The national environment agency runs a network of acid-rain stations and will tender for new automatic rain samplers.
Each keeps its sample pail covered in dry weather and uncovers it only while rain falls, so that dust stays out of the sample.

1. Volume is 100 a year, at a delivered price of no more than €6,000 each.
2. It takes the network's 3.5 US gallon pail: rim 302 mm across, height 277 mm, carrying rib 296 mm across with its underside 105 mm below the rim, body 281 mm across there. Two bail ears, 308 mm over both, sit above the rib. Full, it adds 130 N.
3. The rim stands 1.2 to 1.6 m above ground. When open, the cover lies at least 200 mm below the rim and 300 mm clear of it sideways, against splash.
4. It opens within 20 s of detecting rain and closes within 10 minutes of the rain's end. One failed detector must not lose an event.
5. Nothing facing the sample may shed metal, oil or plasticiser. The cover's sealing face stays clean while open, and wipes clean.
6. It works from -20 to 50 °C with 2 kg of snow on the cover, and stays shut in 30 m/s gusts without power.
7. Supply is 12 V DC, 36 W at most in steady work. Electrics are sealed to IP65.
8. It fits a 1.4 m square concrete base, moving parts included, on M10 anchors. Empty mass is at most 30 kg, for two people to carry.
9. A trapped hand feels no more than 150 N.
10. One person changes the pail without tools, even with the supply dead.
11. Wearing parts are trade sizes that several suppliers stock; spares are owed for ten years.
12. The maker is a sheet-metal and machining shop. Its mill takes work up to 600 mm long, and no single tool may cost over €1,500.

## Design

**What the site asks of the machine**

Three loads follow from the brief.

- Gust on the cover: 30 m/s gives 540 Pa. On a 340 × 380 mm lid that is 70 N of lift.
- Gust on the whole machine: about 0.4 m² × 540 Pa × 1.2 = 260 N, roughly 1 m up, so 260 N m at the ground.
- Snow: 2 kg on the lid through the whole stroke.

**Getting the lid away from the rim**

| Question | Option | At the brief's limits | Result |
|---|---|---|---|
| Lid's path | Hinge at the rim | However far it opens, the lid stays at the rim's edge, not 300 mm clear | Fails need 3 |
| | Level slide | Lid stays at rim height | Fails need 3 |
| | Four-bar linkage | Parks 286 mm below the rim, 450 mm away | Chosen |
| Drive | Gear motor on the arms' shaft | Stopping 1° off moves the lid 4.0 mm, the pad's whole squeeze | Rejected |
| | Crank and link | 1° off dead centre moves it under 0.1 mm | Chosen |
| Stand | Steel, same sections | Adds 12 kg, about 37 kg in all | Fails need 8 |
| | Aluminium | About 25 kg in all | Chosen |

Front and rear arms are both 515 mm long, on pivots at different heights. They tilt the lid only 46°, so its pad always faces down. It lands on a spun dish of 312 mm, which keeps the pad clean while it rains.

**A crank that stops at dead centre**

The crank is 154 mm, the link 356 mm. The link drives the near front arm 185 mm from its pivot. At 180° of crank the front arms have turned 113°, and both ends are dead centres. A gust's 70 N becomes 70 × 0.229 / 0.102 = 157 N in the link, aimed through the crank shaft, so it makes no torque there. The worm holds the lid anywhere between.

**Torque needed and torque given**

- Two counterweights of 1.56 kg at 320 mm give 1.0 kg m. Against them stand the lid's 0.82 kg m and the arms' own 0.36 kg m, so about 2 N m is left for the drive.
- Snow costs most early in the closing stroke, as the lid climbs off the dish. With all of it over the front pins, the worst case, it asks 19.6 N × 0.515 m × 0.91 × 0.80 (arm speed over crank speed) = 7.3 N m at the crank.
- The drive gives 1.5 N m × 30 × 0.45 = 20 N m.

The controller tapers the current near the dead centres so that the link carries 800 N at most. At its bush seats that is 800 / (8 × 15) = 7 MPa.

The front shaft, 16 mm, ties the two front arms together by 12 mm squares. Without it the far arm would be driven only through the lid's thin skirts.

**Where the switches and stops sit**

A cam on the crank shaft's tail trips one roller switch at each end, 1° before dead centre. Both switches lie in the motor's circuit. If one fails, the cam's lug meets a screw head 4° past the end.

**What the sample sees**

The pad is soft foam, 326 mm across, overlapping the rim by 12 mm and squeezed 4 of its 15 mm. It lies in a cup of 0.25 mm polyethylene film, which wipes clean and comes off with four nuts. Pivots run on dry polymer bushes, so there is no grease above the pail.

The pail hangs by its rib in a band of 286 mm bore, whose 3 mm wall is a ledge all round. Slots of ±10 mm in its cheeks set the pad's squeeze.

**Two ways to notice rain**

A heated contact grid and an optical head stand on one stalk, 248 and 548 mm out from the side plate. Either opens the lid. The grid's heater is 9.6 W. A 0.3 mm film on 42 × 76 mm is 0.96 g, and 2.3 kJ / 9.6 W gives 4 minutes before losses.

**Materials and processes at 100 a year**

The price and the €1,500 tool limit rule out moulds and dies. Only the dish and the pad's cover need formers of their own.

| Pieces | Material | Process | What it asks of the shape |
|---|---|---|---|
| Legs, post, foot, cross member | 6061-T6 tube and angle | Sawn, drilled, welded | Square cuts, drains |
| Side plates, lid, cover, brackets, brace | 5052-H32, 2 and 3 mm | Laser cut, folded | One bend radius per gauge |
| Band | 5052-H32, 3 mm | Laser cut, rolled, butt welded | Plain strip |
| Dish | 5052-H32, 1.5 mm | Spun, powder coated | Taper, 8 mm corner |
| Arms, link | 6061-T6 bar, 20 × 15 | Sawn, milled; front arms on a router, if the maker has one | One outline through the thickness |
| Crank, cam, motor plate | 6061-T6 | Milled | Few set-ups |
| Shafts, coupling, sleeves, weights | Stainless 303 | Turned | Bar diameters |
| Bush housings, seal carrier, optical can and base | 6061-T6 | Turned | Fits cut in one chucking |
| Stalk and branch | Stainless 304 tube | Bent, welded | One 90 mm radius |
| Pad cover | LDPE | Vacuum formed | 4° draft |
| Grid housing | PA12 | Powder printed | No draft |

**Bought parts**

The worm gearbox is the common 030 size. Keys, shaft seal, bushes and O-rings are standard sizes too. That answers the spares clause for them and costs less than cutting our own gears. The planetary motor, release pin, isolator, socket and vent are also bought.

**Cables**

No cable crosses a moving joint. Both sensor leads run inside the stalk and enter the housing through a slit grommet. Their plugs pass the 12 mm bores.

**Assembly and the pail change**

1. Weld the stand and bolt it to the cross leg with two M10.
2. Bolt on the side plates, dish and pail holder.
3. Build the whole drive, with sensors and cover, on the bench. Slide it into the near plate's notch and bolt it to plate and brace.
4. Pin the crank, then hang the arms and link.
5. Set in the pail, fit the lid and adjust the squeeze.

To change the pail, a wet finger on the grid parks the lid and the isolator holds it there. With the supply dead, a 6 mm quick-release pin frees the crank. A push on the crank takes it off dead centre, and the lid then swings by hand.

**Check against the brief**

| Need | Verdict |
|---|---|
| 1 Price | Not costed. Served by bought gearbox, folded sheet, one motor and no moulds; a full costing is due before the tender |
| 2 Pail | Met: hangs by its rib, ears 5 mm above the band; 130 N on the 2,700 mm² ledge is 0.05 MPa |
| 3 Rim and parked lid | Met: rim at 1,395 mm; lid 286 mm below, 450 mm away |
| 4 Timing | Opening: 180° / 16°/s = 11 s plus creep, about 14 s. Closing: about 6 minutes estimated. Both to be tested |
| 4 Detector failure | Missed for a short circuit, otherwise to be tested: two sensors on separate leads, either of which is to open the lid. But one fuse feeds both, so a short in one can silence the other: each needs its own fuse first |
| 5 Clean sample | Polyethylene face, dry pivots; blank samples to be tested |
| 6 Snow | Met on torque: about 9 of 20 N m |
| 6 Cold, heat, gusts | To be tested; the shut lid puts no torque on the crank |
| 7 Power | Met in steady work: motor 24 W, optics 2.4 W and logic under 1 W, grid heater off. At the current limit it briefly draws about 38 W |
| 7 IP65 | To be tested |
| 8 Base | Met: 1,251 × 1,188 mm; a side gust pulls an M10 anchor with 260 / 0.76 = 340 N, of the several kN it holds |
| 8 Mass | Met: the pieces add up to about 25 kg |
| 9 Trapped hand | Missed at the front arms' tails, see below. About 65 N at the rim; this and the other gaps are to be tested |
| 10 Pail change | Met: isolator and pin work by hand; freed, the lid asks 2 / 0.515 = 4 N at its pins, 24 N under snow |
| 11 Spares | Missed for the foam pad and its film cover, which are our own parts; met for gearbox, bushes, seal and keys. Not shown for motor and limit switches: a second supplier of each has to be found. Question to the agency: may the pad and its cover be made to our drawing, if we keep the cover's former and supply both for ten years? |
| 12 Shop | Open on length: the 855 mm front arms exceed the mill's 600 mm, and the maker has yet to confirm a router that takes them. Tools not costed: both formers must be priced against the €1,500 before release |

**Weak spots**

- A front arm's tail closes to 15.7 mm from the rear arm's hub. The force is about 130 N at an 18 mm gap and passes 150 N in the last 2 mm. There is no guard there, and a warning label won't stop a hand: each side plate needs a fixed guard that keeps fingers out of the gap, its shape still to be worked out so that it clears both arms and makes no new trap. The model that follows has neither this guard nor the second current limit named below, and it can't be released without both, a fuse for each rain sensor and the agency's yes on spares.
- All hand forces depend on the controller's current limits. A second limit that works without the processor must back them up, set lower where the lid comes down on pail or dish than where it lifts snow or breaks ice; both settings have to be worked out and tested.
- The drive hangs on one 3 mm plate. With the brace, 100 N on the optical head still tilts it by an estimated 0.6°, to be tested.
- The drive's 28 N m peak, meant for breaking ice, exceeds the gearbox's 20 N m rating. This stays open: either the current is capped at 20 N m, or the gearbox's maker must agree to short peaks of 28 N m.

design.py (build123d, millimetres) builds the pieces and their assembly, and ends with product, the parts list, where each made piece names the folder of its shop programs. Its other words: bodies: what moves as one, the first standing still; joins: how the copies of a body hold; joints: a tree, each at 0 in the pose drawn; holds_by: the pair that keeps a setting, or hand, or load; loops: pins that close a linkage; couples: gears, screws, belts and cables; followers: pushed along until they touch; cables: drawn only; order: each copy with the way it comes from, and how far; show: about six seconds of the product at work; bends: pressed aside as the other moves; carries: the load of its use; yearly: how many are made in a year; spec: the ratings, loads, sizes and flows of such a product; drives: what moves each axis; tools: tool points with their payload; unit: two parts of one bought reducer or screw. Part 1 of 3:

FILE: design.py
"""Automatic rain sampler: a crank swings a counterweighted lid from the sample bucket to a tilted dish."""

import math

from build123d import *


MIN = (Align.MIN, Align.MIN)
UP = (Align.CENTER, Align.CENTER, Align.MIN)
DOWN = (Align.CENTER, Align.CENTER, Align.MAX)


def polar(radius, angle):
    return Vector(radius, 0).rotate(Axis.Z, angle)


def bearing_of(line):
    return math.degrees(math.atan2(line.Y, line.X))


def corner(a, from_a, b, from_b):
    """The third corner of a triangle, to the left of the way from a to b."""
    span = (b - a).length
    turn = math.degrees(math.acos((span**2 + from_a**2 - from_b**2) / (2 * span * from_a)))
    return a + polar(from_a, bearing_of(b - a) + turn)


# Sheet gauges, each with its inside bend radius, and the holes for screws
THIN, THIN_R = 2, 2
PANEL, PANEL_R = 3, 4
HEAVY, HEAVY_R = 5, 7
BLOCK = 8
CLEAR = {2: 2.4, 3: 3.4, 4: 4.5, 5: 5.5, 6: 6.6, 8: 9, 10: 11}
SUNK = {5: 11.2, 6: 13.44}  # heads of ISO 10642 screws
LEAD_IN = 0.5

# Stand
TUBE, TUBE_WALL = 60, 3
LIGHT_WALL = 2  # of the long leg and the cross member
LEG_TOP, LEG_END = 65, -877
FOOT_ANGLE, FOOT_WALL, FOOT_WIDTH = 65, 5, 160
SOLE_FRONT, SOLE_LENGTH, SOLE_WIDTH = -896, 36, 220
SOLE_ANCHOR_Y = 95
SHOE_TOE, SHOE_BACK, SHOE_WIDTH, SHOE_TOP = -45, 45, 150, 145
SHOE_BOLT_Y, SHOE_BOLT_Z = 52, 112
CROSS_ANGLE, CROSS_WALL, CROSS_LENGTH = 60, 4, 915
CROSS_ANCHOR_X, CROSS_ANCHOR_Y = 35, 380
HEEL_BLOCK_Z = 110
POST_TOP = 1043
DRAIN = 8

# Head: places in the side view are (x, height)
HALF_WIDTH = 160  # over the side plates
INSIDE = HALF_WIDTH - PANEL
SLOPE = 20
SIDE_LOW, SIDE_HIGH, SIDE_CLIP = -655, 250, 690
SIDE_TOP, SIDE_BOTTOM = 1053, 903  # heights of the edges at the post
SIDE_FLANGE, FAR_FLANGE_FROM, NEAR_FLANGE_FROM, FLANGE_TO = 25, -590, -400, 145
SIDE_RELIEF, RELIEF_FROM, RELIEF_TO = 5, 152, 167  # the raised edge leaves 26 for a finger over each parked counterweight
MEMBER_HEIGHT, MEMBER_DEPTH, WELD_LAND = 100, 40, 5
MEMBER_EAR = 45
MEMBER_AT = Vector((TUBE + MEMBER_DEPTH) / 2, POST_TOP - MEMBER_HEIGHT / 2)
MEMBER_BOLTS = [Vector(2, 952), Vector(2, 1020)]

# Bucket and its holder
BUCKET_X = 185
BUCKET_RIM_D, BUCKET_TOP_D, BUCKET_FOOT_D, BUCKET_HEIGHT, BUCKET_WALL = 302, 292, 264, 277, 2.2
BUCKET_RIB_D, BUCKET_RIB_DROP = 296, 105
BAIL_EAR, BAIL_EAR_SPAN, BAIL_EAR_DROP, BAIL_EAR_AT, BAIL_HOLE = 36, 308, 82, -60, 6
BAND_D, BAND_HEIGHT = 292, 75
CHEEK_WIDTH, CHEEK_BOTTOM = 120, 1000
CHEEK_BOLTS = [Vector(BUCKET_X, 1028), Vector(BUCKET_X, 1084)]
CHEEK_ADJUST, SPACER_WIDTH = 10, 30

# Lid
LID_TOP, LID_LENGTH, LID_WIDTH = 1416, 340, 380
SKIRT_FRONT, SKIRT_REAR = 35, 24
STUD_D, STUD, PAD_SPACER = 3, 16, 6
BACKING_DROP = THIN + PAD_SPACER
BACKING, BACKING_D, BACKING_EAR, BACKING_CIRCLE = 1.5, 334, 20, 360
PAD_D, PAD, PAD_SQUEEZE = 326, 15, 4
FILM, FILM_PLAY, FILM_DRAFT, FILM_CORNER = 0.25, 0.5, 4, 1  # the pad's polyethylene cover
RIM_HEIGHT = LID_TOP - BACKING_DROP - BACKING - PAD - FILM + PAD_SQUEEZE
BAND_TOP = RIM_HEIGHT - BUCKET_RIB_DROP

# Linkage, with the lid closed and the crank at its dead centre
BAR_WIDTH, BAR = 20, 15
ARM_IN = 170
ARM_OUT = ARM_IN + BAR
LINK_IN = ARM_OUT + 3
ARM, ARM_TAIL, ARM_PIN = 515, 320, 185
FRONT_PIVOT, FRONT_LEAN = Vector(-125, 905), 72
REAR_PIVOT, REAR_LEAN = Vector(48, 955), 60
CRANK, LINK, CRANK_LEAN, STROKE = 154, 356, 38.5, 180
CROSS_PIN, PIN_GRIP, PIN_PLAY = 6, 30, 0.05  # a quick-release pin in an H11 hole
CRANK_HUB = PIN_GRIP - 0.5
PIN_OFFSET = 1  # from the shaft's axis, so that the crank is pinned one way only
WEIGHT_D, WEIGHT_LENGTH = 50, 100
WEIGHT_TAP = 20
FRONT_PIN = FRONT_PIVOT + polar(ARM, FRONT_LEAN)
REAR_PIN = REAR_PIVOT + polar(ARM, REAR_LEAN)
WEIGHT_AT = FRONT_PIVOT - polar(ARM_TAIL, FRONT_LEAN)
LINK_PIN = FRONT_PIVOT + polar(ARM_PIN, FRONT_LEAN)
CRANK_PIN = LINK_PIN - polar(LINK, CRANK_LEAN)
SHAFT_AT = CRANK_PIN - polar(CRANK, CRANK_LEAN)

# Pivots: flanged bushes 10 x 12 x 7 on a clamped sleeve
BUSH_BORE, BUSH_SEAT, BUSH_LENGTH, BUSH_FLANGE_D, BUSH_FLANGE = 10, 12, 7, 18, 1
END_PLAY, JOURNAL_PLAY, PIVOT_HOLE = 0.2, 0.05, 6.2
JOURNAL = BAR + 2 * BUSH_FLANGE + 2 * END_PLAY
LONG_COLLAR = ARM_IN - HALF_WIDTH - BUSH_FLANGE - END_PLAY
SHORT_COLLAR = LINK_IN - ARM_OUT - BUSH_FLANGE - END_PLAY
WASHER = 1.6

# The front shaft turns both front arms as one, by its square ends; it runs in flanged bushes 16 x 18 x 17, each in a turned housing
FRONT_SHAFT_D, BOSS_D = 16, 32
SHAFT_BUSH = (FRONT_SHAFT_D, 18, 17, 24)  # bore, seat, length, flange
SQUARE, SQUARE_PRESS, SQUARE_SHORT, SQUARE_TAP, FRONT_JOURNAL = 12, 0.03, 0.3, 27, 25
SHAFT_PLAY, BOSS_THREAD, BOSS_PITCH, BOSS_RUN_OUT, BOSS_HOLE = 0.5, 25, 1.5, 2.4, 25.2
BOSS = ARM_IN - HALF_WIDTH - BUSH_FLANGE - SHAFT_PLAY
BOSS_SHANK = SHAFT_BUSH[2] - BOSS

# The parked lid, and the dish on which its pad lies
FRONT_PARKED = bearing_of(corner(SHAFT_AT + polar(CRANK, CRANK_LEAN + STROKE), LINK, FRONT_PIVOT, ARM_PIN) - FRONT_PIVOT)
FRONT_PIN_PARKED = FRONT_PIVOT + polar(ARM, FRONT_PARKED)
REAR_PIN_PARKED = corner(FRONT_PIN_PARKED, (REAR_PIN - FRONT_PIN).length, REAR_PIVOT, ARM)
DISH_TILT = bearing_of(REAR_PIN_PARKED - FRONT_PIN_PARKED) - bearing_of(REAR_PIN - FRONT_PIN)
DISH_D, DISH_FLOOR_D, DISH_DEPTH, DISH_SHEET, DISH_CORNER = 312, 288, 52, 1.5, 8
DISH_TAPER = (DISH_D - DISH_FLOOR_D) / 2 / DISH_DEPTH
DISH_OFFSET = 6  # up the slope from the pad's middle, so that the front skirt passes the rim
DISH_BOLT_Y = 90
DISH_DRAIN, DISH_ADJUST = 133, 5
DISH_SEAT = FRONT_PIN_PARKED + (Vector(BUCKET_X + DISH_OFFSET, RIM_HEIGHT - DISH_DEPTH) - FRONT_PIN).rotate(Axis.Z, DISH_TILT)
BRACKET_WIDTH, BRACKET_EAR = 90, 122
BRACKET_HOLES = [Vector(-28, -80), Vector(16, -106)]
BRACKET_BOLTS = [DISH_SEAT + hole.rotate(Axis.Z, DISH_TILT) for hole in BRACKET_HOLES]

# Drive housing: x and y from the crank shaft, z outward from the drive plate's inner face
FACE, FACE_LEFT, FACE_RIGHT, FACE_TOP, FACE_BOTTOM = 6, -145, 85, 47, -203
FACE_BOLTS = [(-135, 36), (-135, -45), (74, 36), (74, 16)]
COVER_AT, COVER_WIDTH, COVER_HEIGHT = (-30, -78), 182, 246
PILLAR, PILLAR_SPAN_X, PILLAR_SPAN_Y = 100, 158, 218
PILLARS = [(COVER_AT[0] + x * PILLAR_SPAN_X / 2, COVER_AT[1] + y * PILLAR_SPAN_Y / 2) for x in (-1, 1) for y in (-1, 1)]
GASKET, GASKET_SQUEEZE, GASKET_WIDTH, NOTCH_PLAY = 6, 1.8, 6, 3
VENT_D, VENT_Z = 12, 30
ISOLATOR_AT, ISOLATOR_D = (14, -140), 22
SOCKET_AT, SOCKET_D = (-49, -183), 16
STALK_AT = (-109, -148)

# Brace from the drive plate's edge across to the far side plate, in the housing's x and y
BRACE_X, BRACE_FLANGE, BRACE_BOLT = 91, 26, 17  # outer face of its web; the flanges and their screws, from the web's far face
BRACE_NEAR, BRACE_FAR, BRACE_MARGIN = (-140, -24), (32, 92), 12  # lower and upper edges at each end
CLINCH_HOLE, BRACE_HOLE = 6.4, 8  # for M5 clinch nuts, and for M6 screws with play
BRACE_NUTS = [(BRACE_X - BRACE_BOLT, BRACE_NEAR[0] + BRACE_MARGIN), (BRACE_X - BRACE_BOLT, BRACE_NEAR[1] - BRACE_MARGIN)]
BRACE_BOLTS = [SHAFT_AT + Vector(BRACE_X + BRACE_BOLT, y) for y in (BRACE_FAR[0] + BRACE_MARGIN, BRACE_FAR[1] - BRACE_MARGIN)]

# Worm reducer of size 030 (NMRV pattern): hollow output shaft, a face with pilot and four M6 at each side, input flange to NEMA 23
RATIO, WORM_X, WORM_D, WHEEL_D, WHEEL = 30, -30, 17, 42, 14
REDUCER_LEFT, REDUCER_HALF, REDUCER_BODY, REDUCER_FACE_D, REDUCER_WIDTH = -57, 40, 56, 75, 58
REDUCER_PILOT, REDUCER_PILOT_HEIGHT, REDUCER_CIRCLE, REDUCER_TAP = 55, 2, 65, 11
HOLLOW_D, HOLLOW_BORE, HOLLOW = 25, 14, 63
INPUT_Y, INPUT_SIZE, INPUT_FLANGE, INPUT_PILOT, INPUT_RECESS, INPUT_PITCH, INPUT_BORE = -55, 56, 10, 38.1, 5, 47.14, 11
REDUCER_BOLTS = [tuple(polar(REDUCER_CIRCLE / 2, angle))[:2] for angle in range(0, 360, 90)]
INPUT_BOLTS = [(x * INPUT_PITCH / 2, y * INPUT_PITCH / 2) for x in (-1, 1) for y in (-1, 1)]
OUTPUT_KEY, INPUT_KEY = (5, 50, 3, 2.3), (4, 16, 2.5, 1.8)  # DIN 6885: width, length, depth in the shaft and in the hub
SLIP, PILOT_PLAY = 0.02, 0.06  # of shafts and of pilots

# Crank shaft, and the ring between drive plate and reducer that carries its seal
SHAFT_D, SEAL_D, SEAL = 17, 30, 7  # lip seal 17 x 30 x 7
RING_NOSE_D, RING_FLANGE, RING_RECESS, RING_BORE = 36, 5, 3, 22
SHAFT_NOSE = ARM_OUT - HALF_WIDTH
MESH_Z = -RING_FLANGE - REDUCER_WIDTH / 2
SHOULDER_Z, CAM_Z, REAR_Z = MESH_Z + HOLLOW / 2, MESH_Z - HOLLOW / 2, MESH_Z - REDUCER_WIDTH / 2

# Motor, its adapter and its coupling, from the gearhead's face
MOTOR_D, MOTOR_HEAD, MOTOR_CAN, MOTOR_PILOT, MOTOR_PILOT_HEIGHT, MOTOR_CIRCLE = 36, 39.5, 57, 22, 2.5, 28
MOTOR_SHAFT_D, MOTOR_SHAFT, MOTOR_FLAT = 8, 20, 3
ENCODER_D, ENCODER, MOTOR_PLUG, MOTOR_PLUG_Y = 32, 14, 4.5, -7
MOUNT, MOUNT_FLOOR, MOUNT_ROOM, MOUNT_SPIGOT, MOUNT_CORNER = 19, 6, 35, 2, 4
COUPLING_D, COUPLING_FROM, COUPLING_TO, COUPLING_END, COUPLING_SOCKET, COUPLING_SCREW = 18, 4, 23, 43, 17, 12
INPUT_KEY_Z = (COUPLING_TO + COUPLING_END) / 2

# Cam: a lobe that works both limit switches, and on it a lug that meets a screw's head just past each end of the stroke
CAM_BASE_R, CAM_LOBE_R, CAM_LUG_R, CAM_RAMP, CAM_ROOT, CAM, CAM_HUB_D, CAM_HUB = 23.5, 26.5, 35.5, 12, 4.5, 12, 22, 2
CAM_AT, ROLLERS_AT, STOPS_AT = -45, (-108, 216), (270, 180)  # the lug with the lid closed; rollers and stops for closed and open
# Each switch is slid on its block until it trips 1 degree before the dead centre; the lobe then presses it 0.4 further, and dwells
CAM_LATE, OVERRUN, STOP_HEAD_D = 1.5, 4, 10  # degrees past a dead centre to the lobe's top, and to the stop
CAM_LOBE = (ROLLERS_AT[0] - CAM_AT + CAM_LATE, ROLLERS_AT[1] - CAM_AT - STROKE - CAM_LATE)
CAM_LUG = STOPS_AT[1] - CAM_AT - STROKE - OVERRUN - math.degrees(math.asin(STOP_HEAD_D / REDUCER_CIRCLE))
SHAFT_TAIL, TAIL_TAP = CAM_Z - CAM_HUB - CAM + LEAD_IN, 14
OUTPUT_KEY_Z = SHAFT_TAIL + 2 + OUTPUT_KEY[1] / 2
STOP_SCREWS = [tuple(polar(REDUCER_CIRCLE / 2, angle))[:2] for angle in STOPS_AT]

# Limit switches, in the frame of a switch's case
SWITCH_PITCH, SWITCH, SWITCH_OFFSET, SWITCH_DOWN = 9.5, 6.4, 7, 14.4  # the roller trips at 14.8 over the screws and may go down to 14
SWITCH_HINGE, SWITCH_ROLLER, ROLLER_D, SWITCH_REST = Vector(-8.6, 7.6), Vector(16, 3.4), 4.8, 12.5
SWITCH_LENGTH, SWITCH_HEIGHT, SWITCH_FOOT, PLUNGER_X = 19.8, 10.2, 2.9, -2.5
SWITCH_TERMINALS = (-8, 0.8, 8)  # common, normally open, normally closed
CAM_AXIS = Vector(SWITCH_OFFSET, CAM_LOBE_R + SWITCH_DOWN)
SWITCH_PRESSED = bearing_of(corner(CAM_AXIS + polar(CAM_LOBE_R, CAM_LATE - 90), ROLLER_D / 2, SWITCH_HINGE, SWITCH_ROLLER.length)
                            - SWITCH_HINGE) - bearing_of(SWITCH_ROLLER)
SWITCH_BLOCK_WIDTH, SWITCH_BLOCK_NOSE, SWITCH_BLOCK_TAIL, SWITCH_BLOCK_SCREWS, SWITCH_ADJUST = 16, 4, 31, (-13.5, -22.5), 1.5

# Controller
BOARD_AT, BOARD_WIDTH, BOARD_HEIGHT, BOARD, BOARD_INSET = (-10, -119), 100, 90, 1.6, 5
STANDOFF, STANDOFF_D = 8, 4.2
BOARD_HOLES = [(x * (BOARD_WIDTH / 2 - BOARD_INSET), y * (BOARD_HEIGHT / 2 - BOARD_INSET)) for x in (-1, 1) for y in (-1, 1)]
PLUGS = {"supply": (-26, -37), "motor": (41, 12), "encoder": (43, -3), "closed switch": (30, 38), "open switch": (14, 38),
         "grid": (43, -20), "optical": (27, -38), "serial": (4, -38)}
POWER_PITCH, SIGNAL_PITCH = 3.96, 2.5  # JST VH and XH
CARRIER_LEFT, CARRIER_TOP, CARRIER_MARGIN, CARRIER_WINDOW = -70, 10, 3, (74, 64)

# Sensor stalk
STALK_D, STALK_R = 16, 90
STALK_WALL, GROMMET_HOLE, GROMMET = 2, 12, 16  # the grommet reaches past the mouth of the tube
STALK_Y, STALK_TOP, BRANCH_Z, BRANCH_Y, BRANCH_TOP = -408, 1242, 1017, -708, 1198
STALK_SOCKET, BRANCH_HOLE, SENSOR_CABLE, CABLE_OFFSET = 16.1, 12, 4, 2.5
FLANGE_D, FLANGE, FLANGE_HUB_D, FLANGE_HUB, FLANGE_CIRCLE = 46, 6, 22, 17, 36
FLANGE_RING, FLANGE_RECESS_D, FLANGE_RECESS = (16, 2), 20, 1.5  # O-ring 16 x 2
STALK_ROOT = Vector(SHAFT_AT.X + STALK_AT[0], -HALF_WIDTH - FACE - FLANGE, SHAFT_AT.Y + STALK_AT[1])
HEAD_X, HEAD_Y, HEAD_Z = 64, 80, 1234
GRID_BOX_X, GRID_BOX_Y, GRID_BOX_HEIGHT, GRID_TILT, GRID_WIDTH = 58, 76, 15, 15, 42
GRID_PLUG_X, PROBE_PLUG_Y = 9, 16  # on the grid board
GRID_ROOM_Y, GRID_WALL, GRID_SCREW_Y = 48, 3, 31
GRID_GASKET, GRID_BOSS_D, GRID_BOSS = 3, 8, 2
PROBE_X, PROBE_Z, PROBE_D = 4, 13, 5
CAN_D, CAN_HEIGHT = 44, 64
CAN_BORE, CAN_ROOF, CAN_SLOPE, WINDOW_D, WINDOW, APERTURE = 39, 48, 15, 36, 2, 30
CAN_TOP = Location((0, 0, CAN_HEIGHT - CAN_D / 2 * math.tan(math.radians(CAN_SLOPE))), (CAN_SLOPE, 0, 0))
BASE_D, BASE, BASE_HUB = 43, 4, 8
BASE_SPIGOT, BASE_STEP, BASE_SCREW_Z, CAN_RELIEF, SPIGOT_PLAY = 17, 8, 4.5, 40, 0.1  # the O-ring passes the screw's hole in the can's relief
CAN_RING, RING_GROOVE_D, RING_GROOVE, RING_Z = (36, 1.5), 36.7, 2.1, 13.5  # O-ring 36 x 1.5
SPIGOT_D, STEP_D, WINDOW_SEAT, BASE_TAP = CAN_BORE - SPIGOT_PLAY, CAN_RELIEF - SPIGOT_PLAY, WINDOW_D + 0.3, 8
OPTICS_D, OPTICS_HEIGHT, OPTICS_PLUG = 28, 14, 4


def side(at, y, angle=0):
    """A place in the side view: X along the product and turned by angle, Z toward the near side."""
    return Plane.XZ.location * Location((at.X, at.Y, -y), angle)


def across(at, y, way):
    """A place on a pivot's axis, with Z pointing to the far side (1) or the near side (-1)."""
    return Plane((at.X, y, at.Y), x_dir=(1, 0, 0), z_dir=(0, way, 0)).location


def edge_height(x, at_post):
    return at_post + x * math.tan(math.radians(SLOPE))


def square_bend(start, out, up, sheet, radius):
    """The section of a square bend that leaves the outer face at start, and turns from out to up."""
    with BuildSketch(Plane(start, x_dir=out, z_dir=Vector(out).cross(Vector(up)))) as section:
        with Locations((0, radius + sheet)):
            Circle(radius + sheet)
            Circle(radius, mode=Mode.SUBTRACT)
        Rectangle(radius + sheet, radius + sheet, align=MIN, mode=Mode.INTERSECT)
    return section.sketch


def half_section(*points):
    """The section of a round piece, from (radius, z) points."""
    with BuildSketch(Plane.XZ) as section:
        with BuildLine():
            Polyline(*points, close=True)
        make_face()
    return section.sketch


# ---------------------------------------------------------------- stand


def square_tube(length, wall):
    with BuildPart() as tube:
        with BuildSketch():
            Rectangle(TUBE, TUBE)
            Rectangle(TUBE - 2 * wall, TUBE - 2 * wall, mode=Mode.SUBTRACT)
        extrude(amount=length)
    return tube.part


def make_post():
    return square_tube(POST_TOP - LEG_TOP - HEAVY, TUBE_WALL)


def make_long_leg():
    with BuildPart() as leg:
        add(square_tube(SHOE_BACK - LEG_END, LIGHT_WALL))
        with BuildSketch(Plane.YZ):
            with Locations((0, -LEG_END)):
                Circle(DRAIN / 2)  # drains the post and the leg
        extrude(amount=TUBE, both=True, mode=Mode.SUBTRACT)
    return leg.part


def angle_bar(size, wall, length):
    with BuildPart() as bar:
        with BuildSketch():
            Rectangle(size, wall, align=MIN)
            Rectangle(wall, size, align=MIN)
        extrude(amount=length / 2, both=True)
    return bar.part


def make_foot():
    return angle_bar(FOOT_ANGLE, FOOT_WALL, FOOT_WIDTH)


def make_cross_leg():
    with BuildPart() as leg:
        add(angle_bar(CROSS_ANGLE, CROSS_WALL, CROSS_LENGTH))
        with BuildSketch(Plane.XZ):
            with Locations((CROSS_ANCHOR_X, -CROSS_ANCHOR_Y), (CROSS_ANCHOR_X, CROSS_ANCHOR_Y)):
                Circle(CLEAR[10] / 2)  # for M10 ground anchors
        extrude(amount=-CROSS_WALL, mode=Mode.SUBTRACT)
    return leg.part


def make_foot_pad():
    with BuildPart() as pad:
        with BuildSketch():
            RectangleRounded(SOLE_LENGTH, SOLE_WIDTH, 4)
            with GridLocations(0, 2 * SOLE_ANCHOR_Y, 1, 2):
                Circle(CLEAR[10] / 2, mode=Mode.SUBTRACT)  # for M10 ground anchors
        extrude(amount=HEAVY)
    return pad.part


def make_shoe():
    set_back = HEAVY + HEAVY_R
    with BuildPart() as shoe:
        with BuildSketch():
            with Locations((SHOE_TOE, 0)):
                Rectangle(SHOE_BACK - set_back - SHOE_TOE, SHOE_WIDTH, align=(Align.MIN, Align.CENTER))
            Circle(DRAIN / 2, mode=Mode.SUBTRACT)
        extrude(amount=HEAVY)
        extrude(square_bend((SHOE_BACK - set_back, 0, 0), (1, 0, 0), (0, 0, 1), HEAVY, HEAVY_R), amount=SHOE_WIDTH / 2, both=True)
        with BuildSketch(Plane.YZ.offset(SHOE_BACK)) as heel:
            with Locations((0, set_back)):
                Rectangle(SHOE_WIDTH, SHOE_TOP - LEG_TOP - set_back, align=(Align.CENTER, Align.MIN))
            fillet(heel.vertices().group_by(Axis.Y)[-1], 4)
            with Locations((-SHOE_BOLT_Y, SHOE_BOLT_Z - LEG_TOP), (SHOE_BOLT_Y, SHOE_BOLT_Z - LEG_TOP)):
                Circle(CLEAR[10] / 2, mode=Mode.SUBTRACT)
        extrude(amount=-HEAVY)
    return shoe.part


def make_back_plate():
    with BuildPart() as plate:
        with BuildSketch():
            RectangleRounded(SHOE_WIDTH, SHOE_TOP, 4, align=(Align.CENTER, Align.MIN))
            with Locations((-SHOE_BOLT_Y, SHOE_BOLT_Z), (SHOE_BOLT_Y, SHOE_BOLT_Z)):
                Circle(CLEAR[10] / 2, mode=Mode.SUBTRACT)
        extrude(amount=HEAVY)
    return plate.part


def make_heel_block():
    """Welded between the post and the shoe's heel, it takes side loads past the shoe's bend"""
    with BuildPart() as block:
        Box(SHOE_BACK - HEAVY - TUBE / 2, TUBE, TUBE, align=(Align.MIN, Align.CENTER, Align.CENTER))
    return block.part


def make_cross_member():
    """A closed tube behind the post, since the overhanging head twists it."""
    with BuildPart() as member:
        with BuildSketch():
            Rectangle(MEMBER_DEPTH, MEMBER_HEIGHT)
            Rectangle(MEMBER_DEPTH - 2 * LIGHT_WALL, MEMBER_HEIGHT - 2 * LIGHT_WALL, mode=Mode.SUBTRACT)
        extrude(amount=INSIDE - BLOCK, both=True)
        with Locations(Location((0, -MEMBER_HEIGHT / 2, 0), (90, 0, 0))):
            Hole(DRAIN / 2, LIGHT_WALL)  # vent and drain
    return member.part


def make_member_end():
    """About the middle of the cross member's section; its ear takes the side plate's screws."""
    with BuildPart() as end:
        with BuildSketch():
            with Locations((MEMBER_DEPTH / 2 + WELD_LAND, 0)):
                RectangleRounded(MEMBER_EAR + MEMBER_DEPTH + WELD_LAND, MEMBER_HEIGHT + 2 * WELD_LAND, WELD_LAND, align=(Align.MAX, Align.CENTER))
            with Locations(*[bolt - MEMBER_AT for bolt in MEMBER_BOLTS]):
                Circle(CLEAR[6] / 2, mode=Mode.SUBTRACT)
            with Locations(REAR_PIVOT - MEMBER_AT):
                Circle(6 / 2, mode=Mode.SUBTRACT)  # M6 for the rear pivot
        extrude(amount=BLOCK)
    return end.part


# ---------------------------------------------------------------- head


def side_plate(near):
    """A sloping plate about the front pivot, with a flange turned inward along its lower edge."""
    set_back = PANEL + PANEL_R
    root = SIDE_BOTTOM + set_back / math.cos(math.radians(SLOPE))
    clip_x = (SIDE_CLIP - root) / math.tan(math.radians(SLOPE))
    outline = [(SIDE_LOW, edge_height(SIDE_LOW, SIDE_TOP)), (SIDE_LOW, SIDE_CLIP), (clip_x, SIDE_CLIP),
               (RELIEF_FROM, edge_height(RELIEF_FROM, root)), *[(x, edge_height(x, root + SIDE_RELIEF)) for x in (RELIEF_TO, SIDE_HIGH)],
               (SIDE_HIGH, edge_height(SIDE_HIGH, SIDE_TOP))]
    start, end = (Vector(x, edge_height(x, root)) - FRONT_PIVOT for x in (NEAR_FLANGE_FROM if near else FAR_FLANGE_FROM, FLANGE_TO))
    inward, out = Vector(0, 0, -1 if near else 1), polar(1, SLOPE - 90)
    with BuildPart() as plate:
        with BuildSketch() as web:
            with BuildLine():
                Polyline(*[Vector(point) - FRONT_PIVOT for point in outline], close=True)
            make_face()
            fillet(web.vertices().group_by(Axis.X)[0] + web.vertices().group_by(Axis.X)[-1], 4)
            Circle(BOSS_HOLE / 2, mode=Mode.SUBTRACT)
            with Locations(REAR_PIVOT - FRONT_PIVOT):
                Circle(PIVOT_HOLE / 2, mode=Mode.SUBTRACT)
            with Locations(*[bolt - FRONT_PIVOT for bolt in MEMBER_BOLTS + CHEEK_BOLTS + BRACKET_BOLTS + ([] if near else BRACE_BOLTS)]):
                Circle(CLEAR[6] / 2, mode=Mode.SUBTRACT)
            if near:
                with Locations(SHAFT_AT - FRONT_PIVOT):
                    with Locations(COVER_AT):  # the drive passes through this notch
                        RectangleRounded(COVER_WIDTH + 2 * NOTCH_PLAY, COVER_HEIGHT + 2 * NOTCH_PLAY, NOTCH_PLAY + 1, mode=Mode.SUBTRACT)
                    with Locations(*FACE_BOLTS):
                        Circle(CLEAR[5] / 2, mode=Mode.SUBTRACT)
        extrude(amount=-PANEL if near else PANEL)
        extrude(square_bend((start + end) / 2, out, inward, PANEL, PANEL_R), amount=(end - start).length / 2, both=True)
        with Locations(Location((start + end) / 2 + out * (set_back - PANEL / 2) + inward * (set_back + SIDE_FLANGE) / 2, SLOPE)):
            Box((end - start).length, PANEL, SIDE_FLANGE - set_back)
    return plate.part


def make_near_side_plate():
    return side_plate(near=True)


def make_far_side_plate():
    return side_plate(near=False)


def make_brace():
    """A Z of sheet that stiffens the drive plate against tilting; X runs across from the drive plate, Y is the height, and the web lies on z = 0."""
    set_back, span = PANEL + PANEL_R, HALF_WIDTH + INSIDE
    with BuildPart() as brace:
        with BuildSketch():
            with BuildLine():
                Polyline(*[(x, ends[0]) for x, ends in ((set_back, BRACE_NEAR), (span - set_back, BRACE_FAR))],
                         *[(x, ends[1]) for x, ends in ((span - set_back, BRACE_FAR), (set_back, BRACE_NEAR))], close=True)
            make_face()
        extrude(amount=-PANEL)
        for face, back, (low, high), way, hole in ((0, 0, BRACE_NEAR, -1, CLINCH_HOLE), (span, -PANEL, BRACE_FAR, 1, BRACE_HOLE)):
            middle = (low + high) / 2
            extrude(square_bend((face - way * set_back, middle, back), (way, 0, 0), (0, 0, way), PANEL, PANEL_R), amount=(high - low) / 2, both=True)
            with BuildSketch(Plane((face, middle, back), x_dir=(0, 1, 0), z_dir=(way, 0, 0))) as flange:
                with Locations((0, set_back)):
                    Rectangle(high - low, BRACE_FLANGE - set_back + (PANEL if way > 0 else 0), align=(Align.CENTER, Align.MIN))
                fillet(flange.vertices().group_by(Axis.Y)[-1], 4)
                with Locations((0, BRACE_BOLT - back)):  # the far holes are wide, and take up the bends' error
                    with GridLocations(high - low - 2 * BRACE_MARGIN, 0, 2, 1):
                        Circle(hole / 2, mode=Mode.SUBTRACT)
            extrude(amount=-PANEL)
    return brace.part


def make_cheek():
    """An upright of the bucket holder, about the middle of its top edge; its slots set the squeeze of the lid's pad."""
    half = CHEEK_WIDTH / 2
    with BuildPart() as cheek:
        with BuildSketch() as outline:
            with BuildLine():
                Polyline((-half, 0), *[(x, edge_height(x, CHEEK_BOTTOM) - BAND_TOP) for x in (-half, half)], (half, 0), close=True)
            make_face()
            fillet(outline.vertices(), 4)
            with Locations(*[(0, bolt.Y - BAND_TOP) for bolt in CHEEK_BOLTS]):
                SlotCenterToCenter(2 * CHEEK_ADJUST, CLEAR[6], rotation=90, mode=Mode.SUBTRACT)
        extrude(amount=PANEL)
    return cheek.part


def make_cheek_spacer():
    pitch = CHEEK_BOLTS[1].Y - CHEEK_BOLTS[0].Y
    with BuildPart() as spacer:
        with BuildSketch():
            SlotCenterToCenter(pitch, SPACER_WIDTH, rotation=90)
            with GridLocations(0, pitch, 1, 2):
                Circle(CLEAR[6] / 2, mode=Mode.SUBTRACT)
        extrude(amount=BLOCK)
    return spacer.part


def make_band():
    """A rolled hoop, butt welded at its seam."""
    with BuildPart() as band:
        Cylinder(BAND_D / 2, BAND_HEIGHT, align=DOWN)
        Hole(BAND_D / 2 - PANEL)
    return band.part


def make_bucket():
    """The standard 3.5 US gallon pail, about the middle of its rim."""
    def radius(drop):
        return (BUCKET_TOP_D - (BUCKET_TOP_D - BUCKET_FOOT_D) * drop / BUCKET_HEIGHT) / 2

    floor = BUCKET_HEIGHT - 6
    with BuildPart() as bucket:
        revolve(half_section((radius(0), 0), (radius(BUCKET_HEIGHT), -BUCKET_HEIGHT), (radius(BUCKET_HEIGHT) - BUCKET_WALL, -BUCKET_HEIGHT),
                             (radius(floor) - BUCKET_WALL, -floor), (0, -floor), (0, BUCKET_WALL - floor),
                             (radius(floor) - BUCKET_WALL, BUCKET_WALL - floor), (radius(0) - BUCKET_WALL, 0)))
        for diameter, drop, height in ((BUCKET_RIM_D, 6, 6), (BUCKET_RIM_D, 32, 3), (BUCKET_RIB_D, BUCKET_RIB_DROP, 3)):  # rim, stacking rib, carrying rib
            revolve(half_section((radius(drop) - 1, -drop), (diameter / 2, -drop), (diameter / 2, height - drop), (radius(drop) - 1, height - drop)))
        for angle in (BAIL_EAR_AT, BAIL_EAR_AT + 180):  # ears for a bail, which is left off the sampling pail
            with BuildSketch(Plane(polar(BAIL_EAR_SPAN / 2, angle) - Vector(0, 0, BAIL_EAR_DROP), x_dir=polar(1, angle + 90), z_dir=polar(1, angle))):
                RectangleRounded(BAIL_EAR, BAIL_EAR, 6)
                Circle(BAIL_HOLE / 2, mode=Mode.SUBTRACT)
            extrude(amount=radius(BAIL_EAR_DROP + BAIL_EAR / 2) - BAIL_EAR_SPAN / 2 - BUCKET_WALL)
        revolve(half_section((0, 0), (radius(0) - BUCKET_WALL, 0), (radius(floor) - BUCKET_WALL, BUCKET_WALL - floor), (0, BUCKET_WALL - floor)), mode=Mode.SUBTRACT)
    return bucket.part


def dish_profile(inset):
    """The dish's outside, or a surface inset from it, as a solid of revolution's section."""
    wall = inset * math.hypot(1, DISH_TAPER)
    with BuildSketch(Plane.XZ) as section:
        with BuildLine():
            Polyline((0, inset), (DISH_FLOOR_D / 2 + DISH_TAPER * inset - wall, inset), (DISH_D / 2 - wall, DISH_DEPTH), (0, DISH_DEPTH), close=True)
        make_face()
        fillet(section.vertices().group_by(Axis.Y)[0].sort_by(Axis.X)[-1], DISH_CORNER - inset)
    return section.sketch


def make_dish():
    rim = DISH_D / 2 - DISH_SHEET * math.hypot(1, DISH_TAPER)
    with BuildPart() as dish:
        revolve(dish_profile(0))
        revolve(dish_profile(DISH_SHEET), mode=Mode.SUBTRACT)
        revolve(half_section((rim - 1, DISH_DEPTH + DISH_TAPER), (rim + 3, DISH_DEPTH - 3 * DISH_TAPER), (rim + 3, DISH_DEPTH + 1)), mode=Mode.SUBTRACT)  # trimmed square to the wall
        with Locations((0, -DISH_BOLT_Y), (0, DISH_BOLT_Y), (-DISH_DRAIN, 0)):  # two screws, and a drain at the low side
            Hole(CLEAR[6] / 2, DISH_CORNER / 2)
    return dish.part


def make_dish_bracket():
    set_back = PANEL + PANEL_R
    with BuildPart() as bracket:
        with BuildSketch():
            Rectangle(BRACKET_WIDTH, 2 * (INSIDE - set_back))
            with GridLocations(0, 2 * DISH_BOLT_Y, 1, 2):
                Circle(CLEAR[6] / 2, mode=Mode.SUBTRACT)
        extrude(amount=-PANEL)
        for way in (-1, 1):
            extrude(square_bend((0, way * (INSIDE - set_back), 0), (0, way, 0), (0, 0, -1), PANEL, PANEL_R), amount=BRACKET_WIDTH / 2, both=True)
            with BuildSketch(Plane.XZ.offset(way * (INSIDE - PANEL / 2))) as ear:
                with Locations((0, -set_back)):
                    Rectangle(BRACKET_WIDTH, BRACKET_EAR - set_back, align=(Align.CENTER, Align.MAX))
                fillet(ear.vertices().group_by(Axis.Y)[0], 20)
                with Locations(*BRACKET_HOLES):  # the slots set the parked pad's squeeze
                    SlotCenterToCenter(2 * DISH_ADJUST, CLEAR[6], rotation=90, mode=Mode.SUBTRACT)
            extrude(amount=PANEL / 2, both=True)
    return bracket.part


# ---------------------------------------------------------------- lid and linkage


def make_lid():
    """A shallow tray, about the middle of its top face."""
    # Its corners stay open as folded: they lie 80 outside the pad, and drip clear of the bucket
    set_back = THIN + THIN_R
    flat_x, flat_y = LID_LENGTH / 2 - set_back, LID_WIDTH / 2 - set_back
    leg_x, leg_y = LID_LENGTH / 2 - THIN - 0.2, LID_WIDTH / 2 - THIN - 0.2
    with BuildPart() as lid:
        with BuildSketch():
            Rectangle(2 * flat_x, 2 * flat_y)
            with PolarLocations(BACKING_CIRCLE / 2, 4, 45):
                Circle(STUD_D / 2, mode=Mode.SUBTRACT)  # for flush clinch studs
        extrude(amount=-THIN)
        for way, depth in ((-1, SKIRT_FRONT), (1, SKIRT_REAR - 2)):
            extrude(square_bend((way * flat_x, 0, 0), (way, 0, 0), (0, 0, -1), THIN, THIN_R), amount=flat_y, both=True)
            with Locations((way * (LID_LENGTH - THIN) / 2, 0, -set_back)):
                Box(THIN, 2 * leg_y, depth - set_back, align=DOWN)
            extrude(square_bend((0, way * flat_y, 0), (0, way, 0), (0, 0, -1), THIN, THIN_R), amount=flat_x, both=True)
            with BuildSketch(Plane.XZ.offset(way * (LID_WIDTH - THIN) / 2)):
                with BuildLine():
                    Polyline((-leg_x, -set_back), (-leg_x, -SKIRT_FRONT), (leg_x, -SKIRT_REAR), (leg_x, -set_back), close=True)
                make_face()
                with Locations(*[pin - Vector(BUCKET_X, LID_TOP) for pin in (FRONT_PIN, REAR_PIN)]):
                    Circle(PIVOT_HOLE / 2, mode=Mode.SUBTRACT)
            extrude(amount=THIN / 2, both=True)
    return lid.part


def eared_disc():
    """The outline that the pad's backing and its cover share."""
    with BuildSketch() as disc:
        Circle(BACKING_D / 2)
        for angle in (45, 135):
            SlotCenterToCenter(BACKING_CIRCLE, BACKING_EAR, rotation=angle)
        fillet(disc.vertices().filter_by(lambda vertex: abs(Vector(vertex).length - BACKING_D / 2) < 0.01 and abs(vertex.Y) > 1), 4)
        with PolarLocations(BACKING_CIRCLE / 2, 4, 45):
            Circle(CLEAR[3] / 2, mode=Mode.SUBTRACT)
    return disc.sketch


def make_pad_backing():
    with BuildPart() as backing:
        extrude(eared_disc(), amount=BACKING)
    return backing.part


def make_seal_pad():  # soft foam (4 kPa at a quarter's squeeze), which lies loose in its cover
    with BuildPart() as pad:
        Cylinder(PAD_D / 2, PAD, align=UP)
    return pad.part


def pad_profile(skin):
    """The inside of the pad's cover, or a surface outside it, as a solid of revolution's section that stands on a base."""
    taper, brim, top = math.tan(math.radians(FILM_DRAFT)), BACKING_CIRCLE / 2 + BACKING_EAR, PAD_D / 2 + FILM_PLAY + skin
    with BuildSketch(Plane.XZ) as section:
        with BuildLine():
            Polyline((0, -BLOCK), (brim, -BLOCK), (brim, skin), (top + PAD * taper, skin), (top, PAD + skin), (0, PAD + skin), close=True)
        make_face()
        fillet(section.vertices().group_by(Axis.Y)[-1].sort_by(Axis.X)[-1], FILM_CORNER + skin)
        fillet(section.vertices().group_by(Axis.Y)[1].sort_by(Axis.X)[0], FILM_CORNER - skin)
    return section.sketch


def make_pad_cover():
    """A cup of polyethylene film round the pad's face and edge: all that the sample sees. It wipes clean, and comes off with four nuts."""
    with BuildPart() as cover:
        revolve(pad_profile(FILM))
        revolve(pad_profile(0), mode=Mode.SUBTRACT)
        extrude(eared_disc(), amount=2 * PAD, mode=Mode.INTERSECT)
    return cover.part


def seat(diameter):
    """The section of a reamed hole through a bar, with a lead-in at both mouths."""
    r = diameter / 2
    return half_section((0, 0), (r + LEAD_IN, 0), (r, LEAD_IN), (r, BAR - LEAD_IN), (r + LEAD_IN, BAR), (0, BAR))


def round_ended_bar(tail, length, seats):
    """A bar from -tail to length, with bush seats at the places given."""
    with BuildPart() as bar:
        with BuildSketch():
            with Locations(((length - tail) / 2, 0)):
                SlotCenterToCenter(length + tail, BAR_WIDTH)
        extrude(amount=BAR)
        for x in seats:
            revolve(Pos(x, 0) * seat(BUSH_SEAT), Axis((x, 0, 0), (0, 0, 1)), mode=Mode.SUBTRACT)
    return bar.part


def make_front_arm():
    with BuildPart() as arm:
        add(round_ended_bar(ARM_TAIL, ARM, [ARM]))
        with BuildSketch():
            RectangleRounded(SQUARE, SQUARE, 1)  # for the front shaft
        extrude(amount=BAR, mode=Mode.SUBTRACT)
        revolve(seat(SQUARE), mode=Mode.SUBTRACT)
        with Locations((ARM_PIN, 0)):
            Hole(6 / 2)  # M6 for the link's pivot
        with Locations((-ARM_TAIL, 0)):
            Hole(CLEAR[8] / 2)
    return arm.part


def make_rear_arm():
    return round_ended_bar(0, ARM, [0, ARM])


def make_link():
    return round_ended_bar(0, LINK, [0, LINK])


def make_front_shaft():
    """Of bright drawn bar, about its middle; a screw draws each arm against the shoulders of its square."""
    r, journal, nose = FRONT_SHAFT_D / 2, (FRONT_SHAFT_D - JOURNAL_PLAY) / 2, SQUARE / 2 - LEAD_IN
    end, step = ARM_OUT - SQUARE_SHORT, ARM_IN - FRONT_JOURNAL
    with BuildPart() as shaft:
        revolve(half_section((0, 0), (r, 0), (r, step), (journal, step), (journal, end - journal + nose), (nose, end), (0, end)))
        with Locations((0, 0, ARM_IN)):
            with PolarLocations((SQUARE + SQUARE_PRESS) / 2, 4):
                Box(r, FRONT_SHAFT_D, BAR, align=(Align.MIN, Align.CENTER, Align.MIN), mode=Mode.SUBTRACT)
        with Locations((0, 0, end)):
            Hole(6 / 2, SQUARE_TAP)  # M6
        mirror(about=Plane.XY)
    return shaft.part


def make_bush_housing():
    """It holds the bush over its whole length; its head lies outside the side plate, and a nut inside draws it tight."""
    r, shank, bore = BOSS_D / 2, BOSS_THREAD / 2, SHAFT_BUSH[1] / 2
    with BuildPart() as housing:
        revolve(half_section((bore + LEAD_IN, BOSS), (r - LEAD_IN, BOSS), (r, BOSS - LEAD_IN), (r, 0), (shank, 0),
                             (shank, 1 - BOSS_SHANK), (shank - 1, -BOSS_SHANK), (bore, -BOSS_SHANK), (bore, BOSS - LEAD_IN)))  # M25 x 1.5
    return housing.part


def two_circles(big, small, apart):
    """A circle at the origin and a smaller one along X, joined by their tangents."""
    angle = math.degrees(math.acos((big - small) / apart))
    far = Vector(apart, 0)
    with BuildSketch() as outline:
        with BuildLine():
            ThreePointArc(polar(big, angle), (-big, 0), polar(big, -angle))
            Line(polar(big, -angle), far + polar(small, -angle))
            ThreePointArc(far + polar(small, -angle), (apart + small, 0), far + polar(small, angle))
            Line(far + polar(small, angle), polar(big, angle))
        make_face()
    return outline.sketch


def make_crank():
    with BuildPart() as crank:
        extrude(two_circles(CRANK_HUB / 2, BAR_WIDTH / 2, CRANK), amount=BAR)
        revolve(seat(SHAFT_D), mode=Mode.SUBTRACT)
        with Locations((CRANK, 0)):
            Hole(6 / 2)  # M6 for the link's pivot
        with Locations(Location((-PIN_OFFSET, CRANK_HUB / 2, BAR / 2), (-90, 0, 0))):
            Hole((CROSS_PIN + PIN_PLAY) / 2)  # for the release pin
    return crank.part


def make_counterweight():
    with BuildPart() as weight:
        Cylinder(WEIGHT_D / 2, WEIGHT_LENGTH, align=DOWN)
        chamfer(weight.edges().filter_by(GeomType.CIRCLE), 1)
        Hole(8 / 2, WEIGHT_TAP)  # M8
    return weight.part


def pivot_sleeve(collar):
    r, end = (BUSH_BORE - JOURNAL_PLAY) / 2, collar + JOURNAL
    with BuildPart() as sleeve:
        revolve(half_section((PIVOT_HOLE / 2, 0), (BUSH_FLANGE_D / 2, 0), (BUSH_FLANGE_D / 2, collar), (r, collar),
                             (r, end - 0.3), (r - 0.3, end), (PIVOT_HOLE / 2, end)))
    return sleeve.part


def make_long_sleeve():
    return pivot_sleeve(LONG_COLLAR)


def make_short_sleeve():
    return pivot_sleeve(SHORT_COLLAR)


# ---------------------------------------------------------------- drive


def make_drive_plate():
    with BuildPart() as plate:
        with BuildSketch():
            with Locations((FACE_LEFT, FACE_BOTTOM)):
                RectangleRounded(FACE_RIGHT - FACE_LEFT, FACE_TOP - FACE_BOTTOM, 4, align=MIN)
            Circle(RING_NOSE_D / 2, mode=Mode.SUBTRACT)
            with Locations(ISOLATOR_AT):
                Circle(ISOLATOR_D / 2 + 0.15, mode=Mode.SUBTRACT)
            with Locations(SOCKET_AT):
                Circle(SOCKET_D / 2 + 0.15, mode=Mode.SUBTRACT)
            with Locations(*PILLARS):
                Circle(5 / 2, mode=Mode.SUBTRACT)  # M5
            with Locations(STALK_AT):
                Circle(GROMMET_HOLE / 2, mode=Mode.SUBTRACT)
                with PolarLocations(FLANGE_CIRCLE / 2, 4, 45):
                    Circle(4 / 2, mode=Mode.SUBTRACT)  # M4
        extrude(amount=FACE)
        for d, bolts in ((5, FACE_BOLTS + BRACE_NUTS), (6, REDUCER_BOLTS)):
            with Locations(*[(x, y, FACE) for x, y in bolts]):
                CounterSinkHole(CLEAR[d] / 2, SUNK[d] / 2, counter_sink_angle=90)
    return plate.part


COVER_DEPTH = PILLAR + THIN - GASKET + GASKET_SQUEEZE


def make_cover():
    """The back, roof and floor as one channel, about the middle of its back; the two sides are welded into its ends, watertight."""
    set_back = THIN + THIN_R
    with BuildPart() as cover:
        with BuildSketch():
            Rectangle(COVER_WIDTH, COVER_HEIGHT - 2 * set_back)
            with GridLocations(PILLAR_SPAN_X, PILLAR_SPAN_Y, 2, 2):
                Circle(CLEAR[5] / 2, mode=Mode.SUBTRACT)
        extrude(amount=THIN)
        for way in (-1, 1):
            extrude(square_bend((0, way * (COVER_HEIGHT / 2 - set_back), 0), (0, way, 0), (0, 0, 1), THIN, THIN_R), amount=COVER_WIDTH / 2, both=True)
            with Locations((0, way * (COVER_HEIGHT - THIN) / 2, set_back)):
                Box(COVER_WIDTH, THIN, COVER_DEPTH - set_back, align=UP)
        with Locations(Location((0, -COVER_HEIGHT / 2, VENT_Z), (90, 0, 0))):
            Hole(VENT_D / 2 + 0.15, THIN)
    return cover.part


def make_cover_side():
    """About the middle of the edge that lies on the cover's back."""
    with BuildPart() as wall:
        with BuildSketch() as outline:
            Rectangle(COVER_HEIGHT - 2 * THIN, COVER_DEPTH - THIN, align=(Align.CENTER, Align.MIN))
            fillet(outline.vertices().group_by(Axis.Y)[0], THIN_R)
        extrude(amount=THIN)
    return wall.part


def make_cover_gasket():  # self-adhesive EPDM sponge
    with BuildPart() as gasket:
        with BuildSketch():
            RectangleRounded(COVER_WIDTH - THIN + GASKET_WIDTH, COVER_HEIGHT - THIN + GASKET_WIDTH, 4)
            RectangleRounded(COVER_WIDTH - THIN - GASKET_WIDTH, COVER_HEIGHT - THIN - GASKET_WIDTH, 1, mode=Mode.SUBTRACT)
        extrude(amount=GASKET)
    return gasket.part


def make_seal_carrier():
    """It lies between the drive plate and the reducer, centres both, and carries the shaft's seal."""
    r, nose, recess = REDUCER_FACE_D / 2, (RING_NOSE_D - PILOT_PLAY) / 2, (REDUCER_PILOT + PILOT_PLAY) / 2
    floor = RING_RECESS - RING_FLANGE
    with BuildPart() as ring:
        revolve(half_section((RING_BORE / 2, floor), (recess, floor), (recess, LEAD_IN - RING_FLANGE), (recess + LEAD_IN, -RING_FLANGE), (r, -RING_FLANGE),
                             (r, 0), (nose, 0), (nose, SEAL - LEAD_IN), (nose - LEAD_IN, SEAL), (SEAL_D / 2 + LEAD_IN, SEAL), (SEAL_D / 2, SEAL - LEAD_IN),
                             (SEAL_D / 2, 0), (RING_BORE / 2, 0)))
        with Locations(*REDUCER_BOLTS):
            Hole(CLEAR[6] / 2)
    return ring.part


def key_seat(key, diameter, z):
    """The room that a key takes in a shaft, on +X."""
    width, length, depth, in_hub = key
    with BuildPart() as room:
        with BuildSketch(Plane.YZ.offset(diameter / 2)):
            with Locations((0, z)):
                SlotOverall(length, width, rotation=90)
        extrude(amount=-depth)
    return room.part


def keyed_bore(key, diameter):
    """The section of a hub's bore with its keyway, on +X."""
    width, length, depth, in_hub = key
    with BuildSketch() as bore:
        Circle(diameter / 2)
        Rectangle(diameter / 2 + in_hub, width, align=(Align.MIN, Align.CENTER))
    return bore.sketch


PIN_PLACE = Rot(0, 0, CRANK_LEAN - CAM_AT) * Location((-PIN_OFFSET, CRANK_HUB / 2, SHAFT_NOSE - BAR / 2), (-90, 0, 0))  # on the crank shaft


def make_crank_shaft():
    """Its key lies on +X; the screw in its tail draws cam and hollow shaft against its shoulder."""
    r, stem, nose = (SHAFT_D - 2 * SLIP) / 2, (HOLLOW_BORE - SLIP) / 2, SHAFT_NOSE
    with BuildPart() as shaft:
        revolve(half_section((0, nose), (r - 1, nose), (r, nose - 1), (r, SHOULDER_Z), (stem, SHOULDER_Z),
                             (stem, SHAFT_TAIL + LEAD_IN), (stem - LEAD_IN, SHAFT_TAIL), (0, SHAFT_TAIL)))
        add(key_seat(OUTPUT_KEY, HOLLOW_BORE, OUTPUT_KEY_Z), mode=Mode.SUBTRACT)
        with Locations(PIN_PLACE):
            Hole((CROSS_PIN + PIN_PLAY) / 2)
        with Locations((0, 0, SHAFT_TAIL)):
            Hole(5 / 2, TAIL_TAP)  # M5
    return shaft.part

def make_motor_plate():
    """From the gearhead's face to the reducer's flange, in whose recess its spigot lies."""
    with BuildPart() as plate:
        with BuildSketch():
            RectangleRounded(INPUT_SIZE, INPUT_SIZE, MOUNT_CORNER)
            with Locations(*INPUT_BOLTS):
                Circle(CLEAR[5] / 2, mode=Mode.SUBTRACT)
        extrude(amount=MOUNT)
        Cylinder((INPUT_PILOT - PILOT_PLAY) / 2, MOUNT + MOUNT_SPIGOT, align=UP)
        with Locations((0, 0, MOUNT + MOUNT_SPIGOT)):
            CounterBoreHole((MOTOR_PILOT + PILOT_PLAY) / 2, MOUNT_ROOM / 2, MOUNT + MOUNT_SPIGOT - MOUNT_FLOOR)
        with PolarLocations(MOTOR_CIRCLE / 2, 4, 45):
            Hole(CLEAR[3] / 2, MOUNT_FLOOR)
    return plate.part


def make_coupling():
    """A socket with a set screw for the motor's shaft, and a keyed stub for the reducer's worm."""
    r, stub = COUPLING_D / 2, (INPUT_BORE - SLIP) / 2
    with BuildPart() as coupling:
        revolve(half_section((0, COUPLING_FROM), (r, COUPLING_FROM), (r, COUPLING_TO), (stub, COUPLING_TO),
                             (stub, COUPLING_END - LEAD_IN), (stub - LEAD_IN, COUPLING_END), (0, COUPLING_END)))
        with Locations(Location((0, 0, COUPLING_FROM), (180, 0, 0))):
            CounterSinkHole(MOTOR_SHAFT_D / 2, MOTOR_SHAFT_D / 2 + LEAD_IN, COUPLING_SOCKET, 90)
        with Locations(Location((r, 0, COUPLING_SCREW), (0, 90, 0))):
            Hole(4 / 2, r)  # M4
        add(key_seat(INPUT_KEY, INPUT_BORE, INPUT_KEY_Z), mode=Mode.SUBTRACT)
    return coupling.part


def cam_outline():
    """The lug lies on +X."""
    start, end = CAM_LOBE
    rim = [(CAM_LUG_R, -CAM_LUG, CAM_LUG), (CAM_LOBE_R, CAM_LUG, end), (CAM_BASE_R, end + CAM_RAMP, 360 + start - CAM_RAMP), (CAM_LOBE_R, start, -CAM_LUG)]
    with BuildSketch() as outline:
        with BuildLine():
            for (r, first, last), (next_r, next_first, _) in zip(rim, rim[1:] + rim[:1]):
                ThreePointArc(polar(r, first), polar(r, (first + last) / 2), polar(r, last))
                Line(polar(r, last), polar(next_r, next_first))
        make_face()
        hollows = [polar(CAM_LOBE_R, CAM_LUG), polar(CAM_LOBE_R, -CAM_LUG), polar(CAM_BASE_R, end + CAM_RAMP), polar(CAM_BASE_R, start - CAM_RAMP)]
        edges = [polar(CAM_LUG_R, CAM_LUG), polar(CAM_LUG_R, -CAM_LUG), polar(CAM_LOBE_R, end), polar(CAM_LOBE_R, start)]
        for corners, radius in ((hollows, CAM_ROOT), (edges, LEAD_IN)):
            fillet([outline.vertices().sort_by_distance(at)[0] for at in corners], radius)
    return outline.sketch


def make_cam():
    with BuildPart() as cam:
        Cylinder(CAM_HUB_D / 2, CAM_HUB, align=DOWN)
        extrude(Pos(0, 0, -CAM_HUB) * cam_outline(), amount=CAM, dir=(0, 0, -1))
        CounterSinkHole(HOLLOW_BORE / 2, HOLLOW_BORE / 2 + LEAD_IN, counter_sink_angle=90)
        extrude(keyed_bore(OUTPUT_KEY, HOLLOW_BORE), amount=-CAM_HUB - CAM, mode=Mode.SUBTRACT)
    return cam.part


CARRIER_Z = REAR_Z - PANEL
SWITCH_BLOCKS = [Location((0, 0, CARRIER_Z - HEAVY), angle + 90) * Pos(-CAM_AXIS) for angle in ROLLERS_AT]
SWITCH_PLACES = [block * Pos(0, 0, -SWITCH) for block in SWITCH_BLOCKS]
BLOCK_SCREWS = [tuple((block * Pos(0, y)).position)[:2] for block in SWITCH_BLOCKS for y in SWITCH_BLOCK_SCREWS]


def make_switch_block():
    """Its slot lets the switch slide toward the cam, or away, by more than switches differ."""
    first, last = SWITCH_BLOCK_SCREWS
    with BuildPart() as block:
        with BuildSketch():
            with Locations((0, SWITCH_BLOCK_NOSE)):
                RectangleRounded(SWITCH_BLOCK_WIDTH, SWITCH_BLOCK_NOSE + SWITCH_BLOCK_TAIL, 2, align=(Align.CENTER, Align.MAX))
            with Locations((0, (first + last) / 2)):
                SlotCenterToCenter(first - last + 2 * SWITCH_ADJUST, CLEAR[4], rotation=90, mode=Mode.SUBTRACT)
            with GridLocations(SWITCH_PITCH, 0, 2, 1):
                Circle(2 / 2, mode=Mode.SUBTRACT)  # M2
        extrude(amount=HEAVY)
    return block.part


def make_board_carrier():
    """It lies round the pilot on the reducer's rear face, under the two stop screws, and carries the switches and the controller."""
    right, bottom = BOARD_AT[0] + BOARD_WIDTH / 2 + CARRIER_MARGIN, BOARD_AT[1] - BOARD_HEIGHT / 2 - CARRIER_MARGIN
    with BuildPart() as carrier:
        with BuildSketch():
            with Locations((CARRIER_LEFT, bottom)):
                RectangleRounded(right - CARRIER_LEFT, CARRIER_TOP - bottom, 4, align=MIN)
            Circle(REDUCER_PILOT / 2 + 0.15, mode=Mode.SUBTRACT)
            with Locations(*STOP_SCREWS):
                Circle(CLEAR[6] / 2, mode=Mode.SUBTRACT)
            with Locations(*BLOCK_SCREWS):
                Circle(4 / 2, mode=Mode.SUBTRACT)  # M4
            with Locations(BOARD_AT):
                RectangleRounded(*CARRIER_WINDOW, 8, mode=Mode.SUBTRACT)
                with Locations(*BOARD_HOLES):
                    Circle(STANDOFF_D / 2, mode=Mode.SUBTRACT)
        extrude(amount=PANEL)
    return carrier.part


def make_controller_board():
    with BuildPart() as board:
        with BuildSketch():
            Rectangle(BOARD_WIDTH, BOARD_HEIGHT)
            with Locations(*BOARD_HOLES):
                Circle(3.2 / 2, mode=Mode.SUBTRACT)
        extrude(amount=BOARD)
    return board.part


# ---------------------------------------------------------------- sensors


def bent_tube(reach, rise):
    """A tube that runs along -Y and then turns up."""
    with BuildPart() as tube:
        with BuildLine(Plane.YZ) as path:
            FilletPolyline((0, 0), (-reach, 0), (-reach, rise), radius=STALK_R)
        with BuildSketch(Plane.XZ):
            Circle(STALK_D / 2)
            Circle(STALK_D / 2 - STALK_WALL, mode=Mode.SUBTRACT)
        sweep(path=path.line)
    return tube.part


def make_stalk():
    reach = STALK_ROOT.Y - STALK_Y
    with BuildPart() as stalk:
        add(bent_tube(reach, STALK_TOP - STALK_ROOT.Z))
        with BuildSketch(Plane.XZ.offset(reach)):
            with Locations((0, BRANCH_Z - STALK_ROOT.Z)):
                Circle(BRANCH_HOLE / 2)  # the cable's way into the branch
        extrude(amount=STALK_D, mode=Mode.SUBTRACT)
    return stalk.part


def make_branch():
    with BuildPart() as branch:
        add(bent_tube(STALK_Y - BRANCH_Y, BRANCH_TOP - BRANCH_Z))
        Hole(STALK_D / 2, STALK_D)  # coped to lie on the stalk
        Box(2 * STALK_D, STALK_D / 2, 2 * STALK_D, mode=Mode.SUBTRACT)  # blunt tips
    return branch.part


def make_stalk_flange():
    bore, socket = STALK_D / 2 - STALK_WALL, STALK_SOCKET / 2
    with BuildPart() as flange:
        revolve(half_section((bore, FLANGE_RECESS), (FLANGE_RECESS_D / 2, FLANGE_RECESS), (FLANGE_RECESS_D / 2, 0),
                             (FLANGE_D / 2, 0), (FLANGE_D / 2, FLANGE), (FLANGE_HUB_D / 2, FLANGE), (FLANGE_HUB_D / 2, FLANGE_HUB),
                             (socket + LEAD_IN, FLANGE_HUB), (socket, FLANGE_HUB - LEAD_IN), (socket, FLANGE), (bore, FLANGE)))
        with PolarLocations(FLANGE_CIRCLE / 2, 4, 45):
            Hole(CLEAR[4] / 2)
    return flange.part


def make_sensor_plate():
    with BuildPart() as plate:
        with BuildSketch():
            RectangleRounded(HEAD_X, HEAD_Y, 3)
            Circle(STALK_D / 2 + 0.15, mode=Mode.SUBTRACT)
            with GridLocations(0, 2 * GRID_SCREW_Y, 1, 2):
                Circle(CLEAR[4] / 2, mode=Mode.SUBTRACT)
        extrude(amount=BLOCK)
    return plate.part


def make_sensor_gasket():  # self-adhesive EPDM sponge
    with BuildPart() as gasket:
        with BuildSketch():
            RectangleRounded(GRID_BOX_X, GRID_BOX_Y, 1)
            RectangleRounded(GRID_BOX_X - 2 * GRID_WALL, GRID_ROOM_Y, 2, mode=Mode.SUBTRACT)
            with GridLocations(0, 2 * GRID_SCREW_Y, 1, 2):
                Circle(GRID_BOSS_D / 2 + 0.3, mode=Mode.SUBTRACT)
        extrude(amount=GRID_GASKET)
    return gasket.part


GRID_EAVE = Vector(-GRID_BOX_X / 2, GRID_BOX_HEIGHT)
GRID_RIDGE = GRID_EAVE + polar(GRID_WIDTH, GRID_TILT)
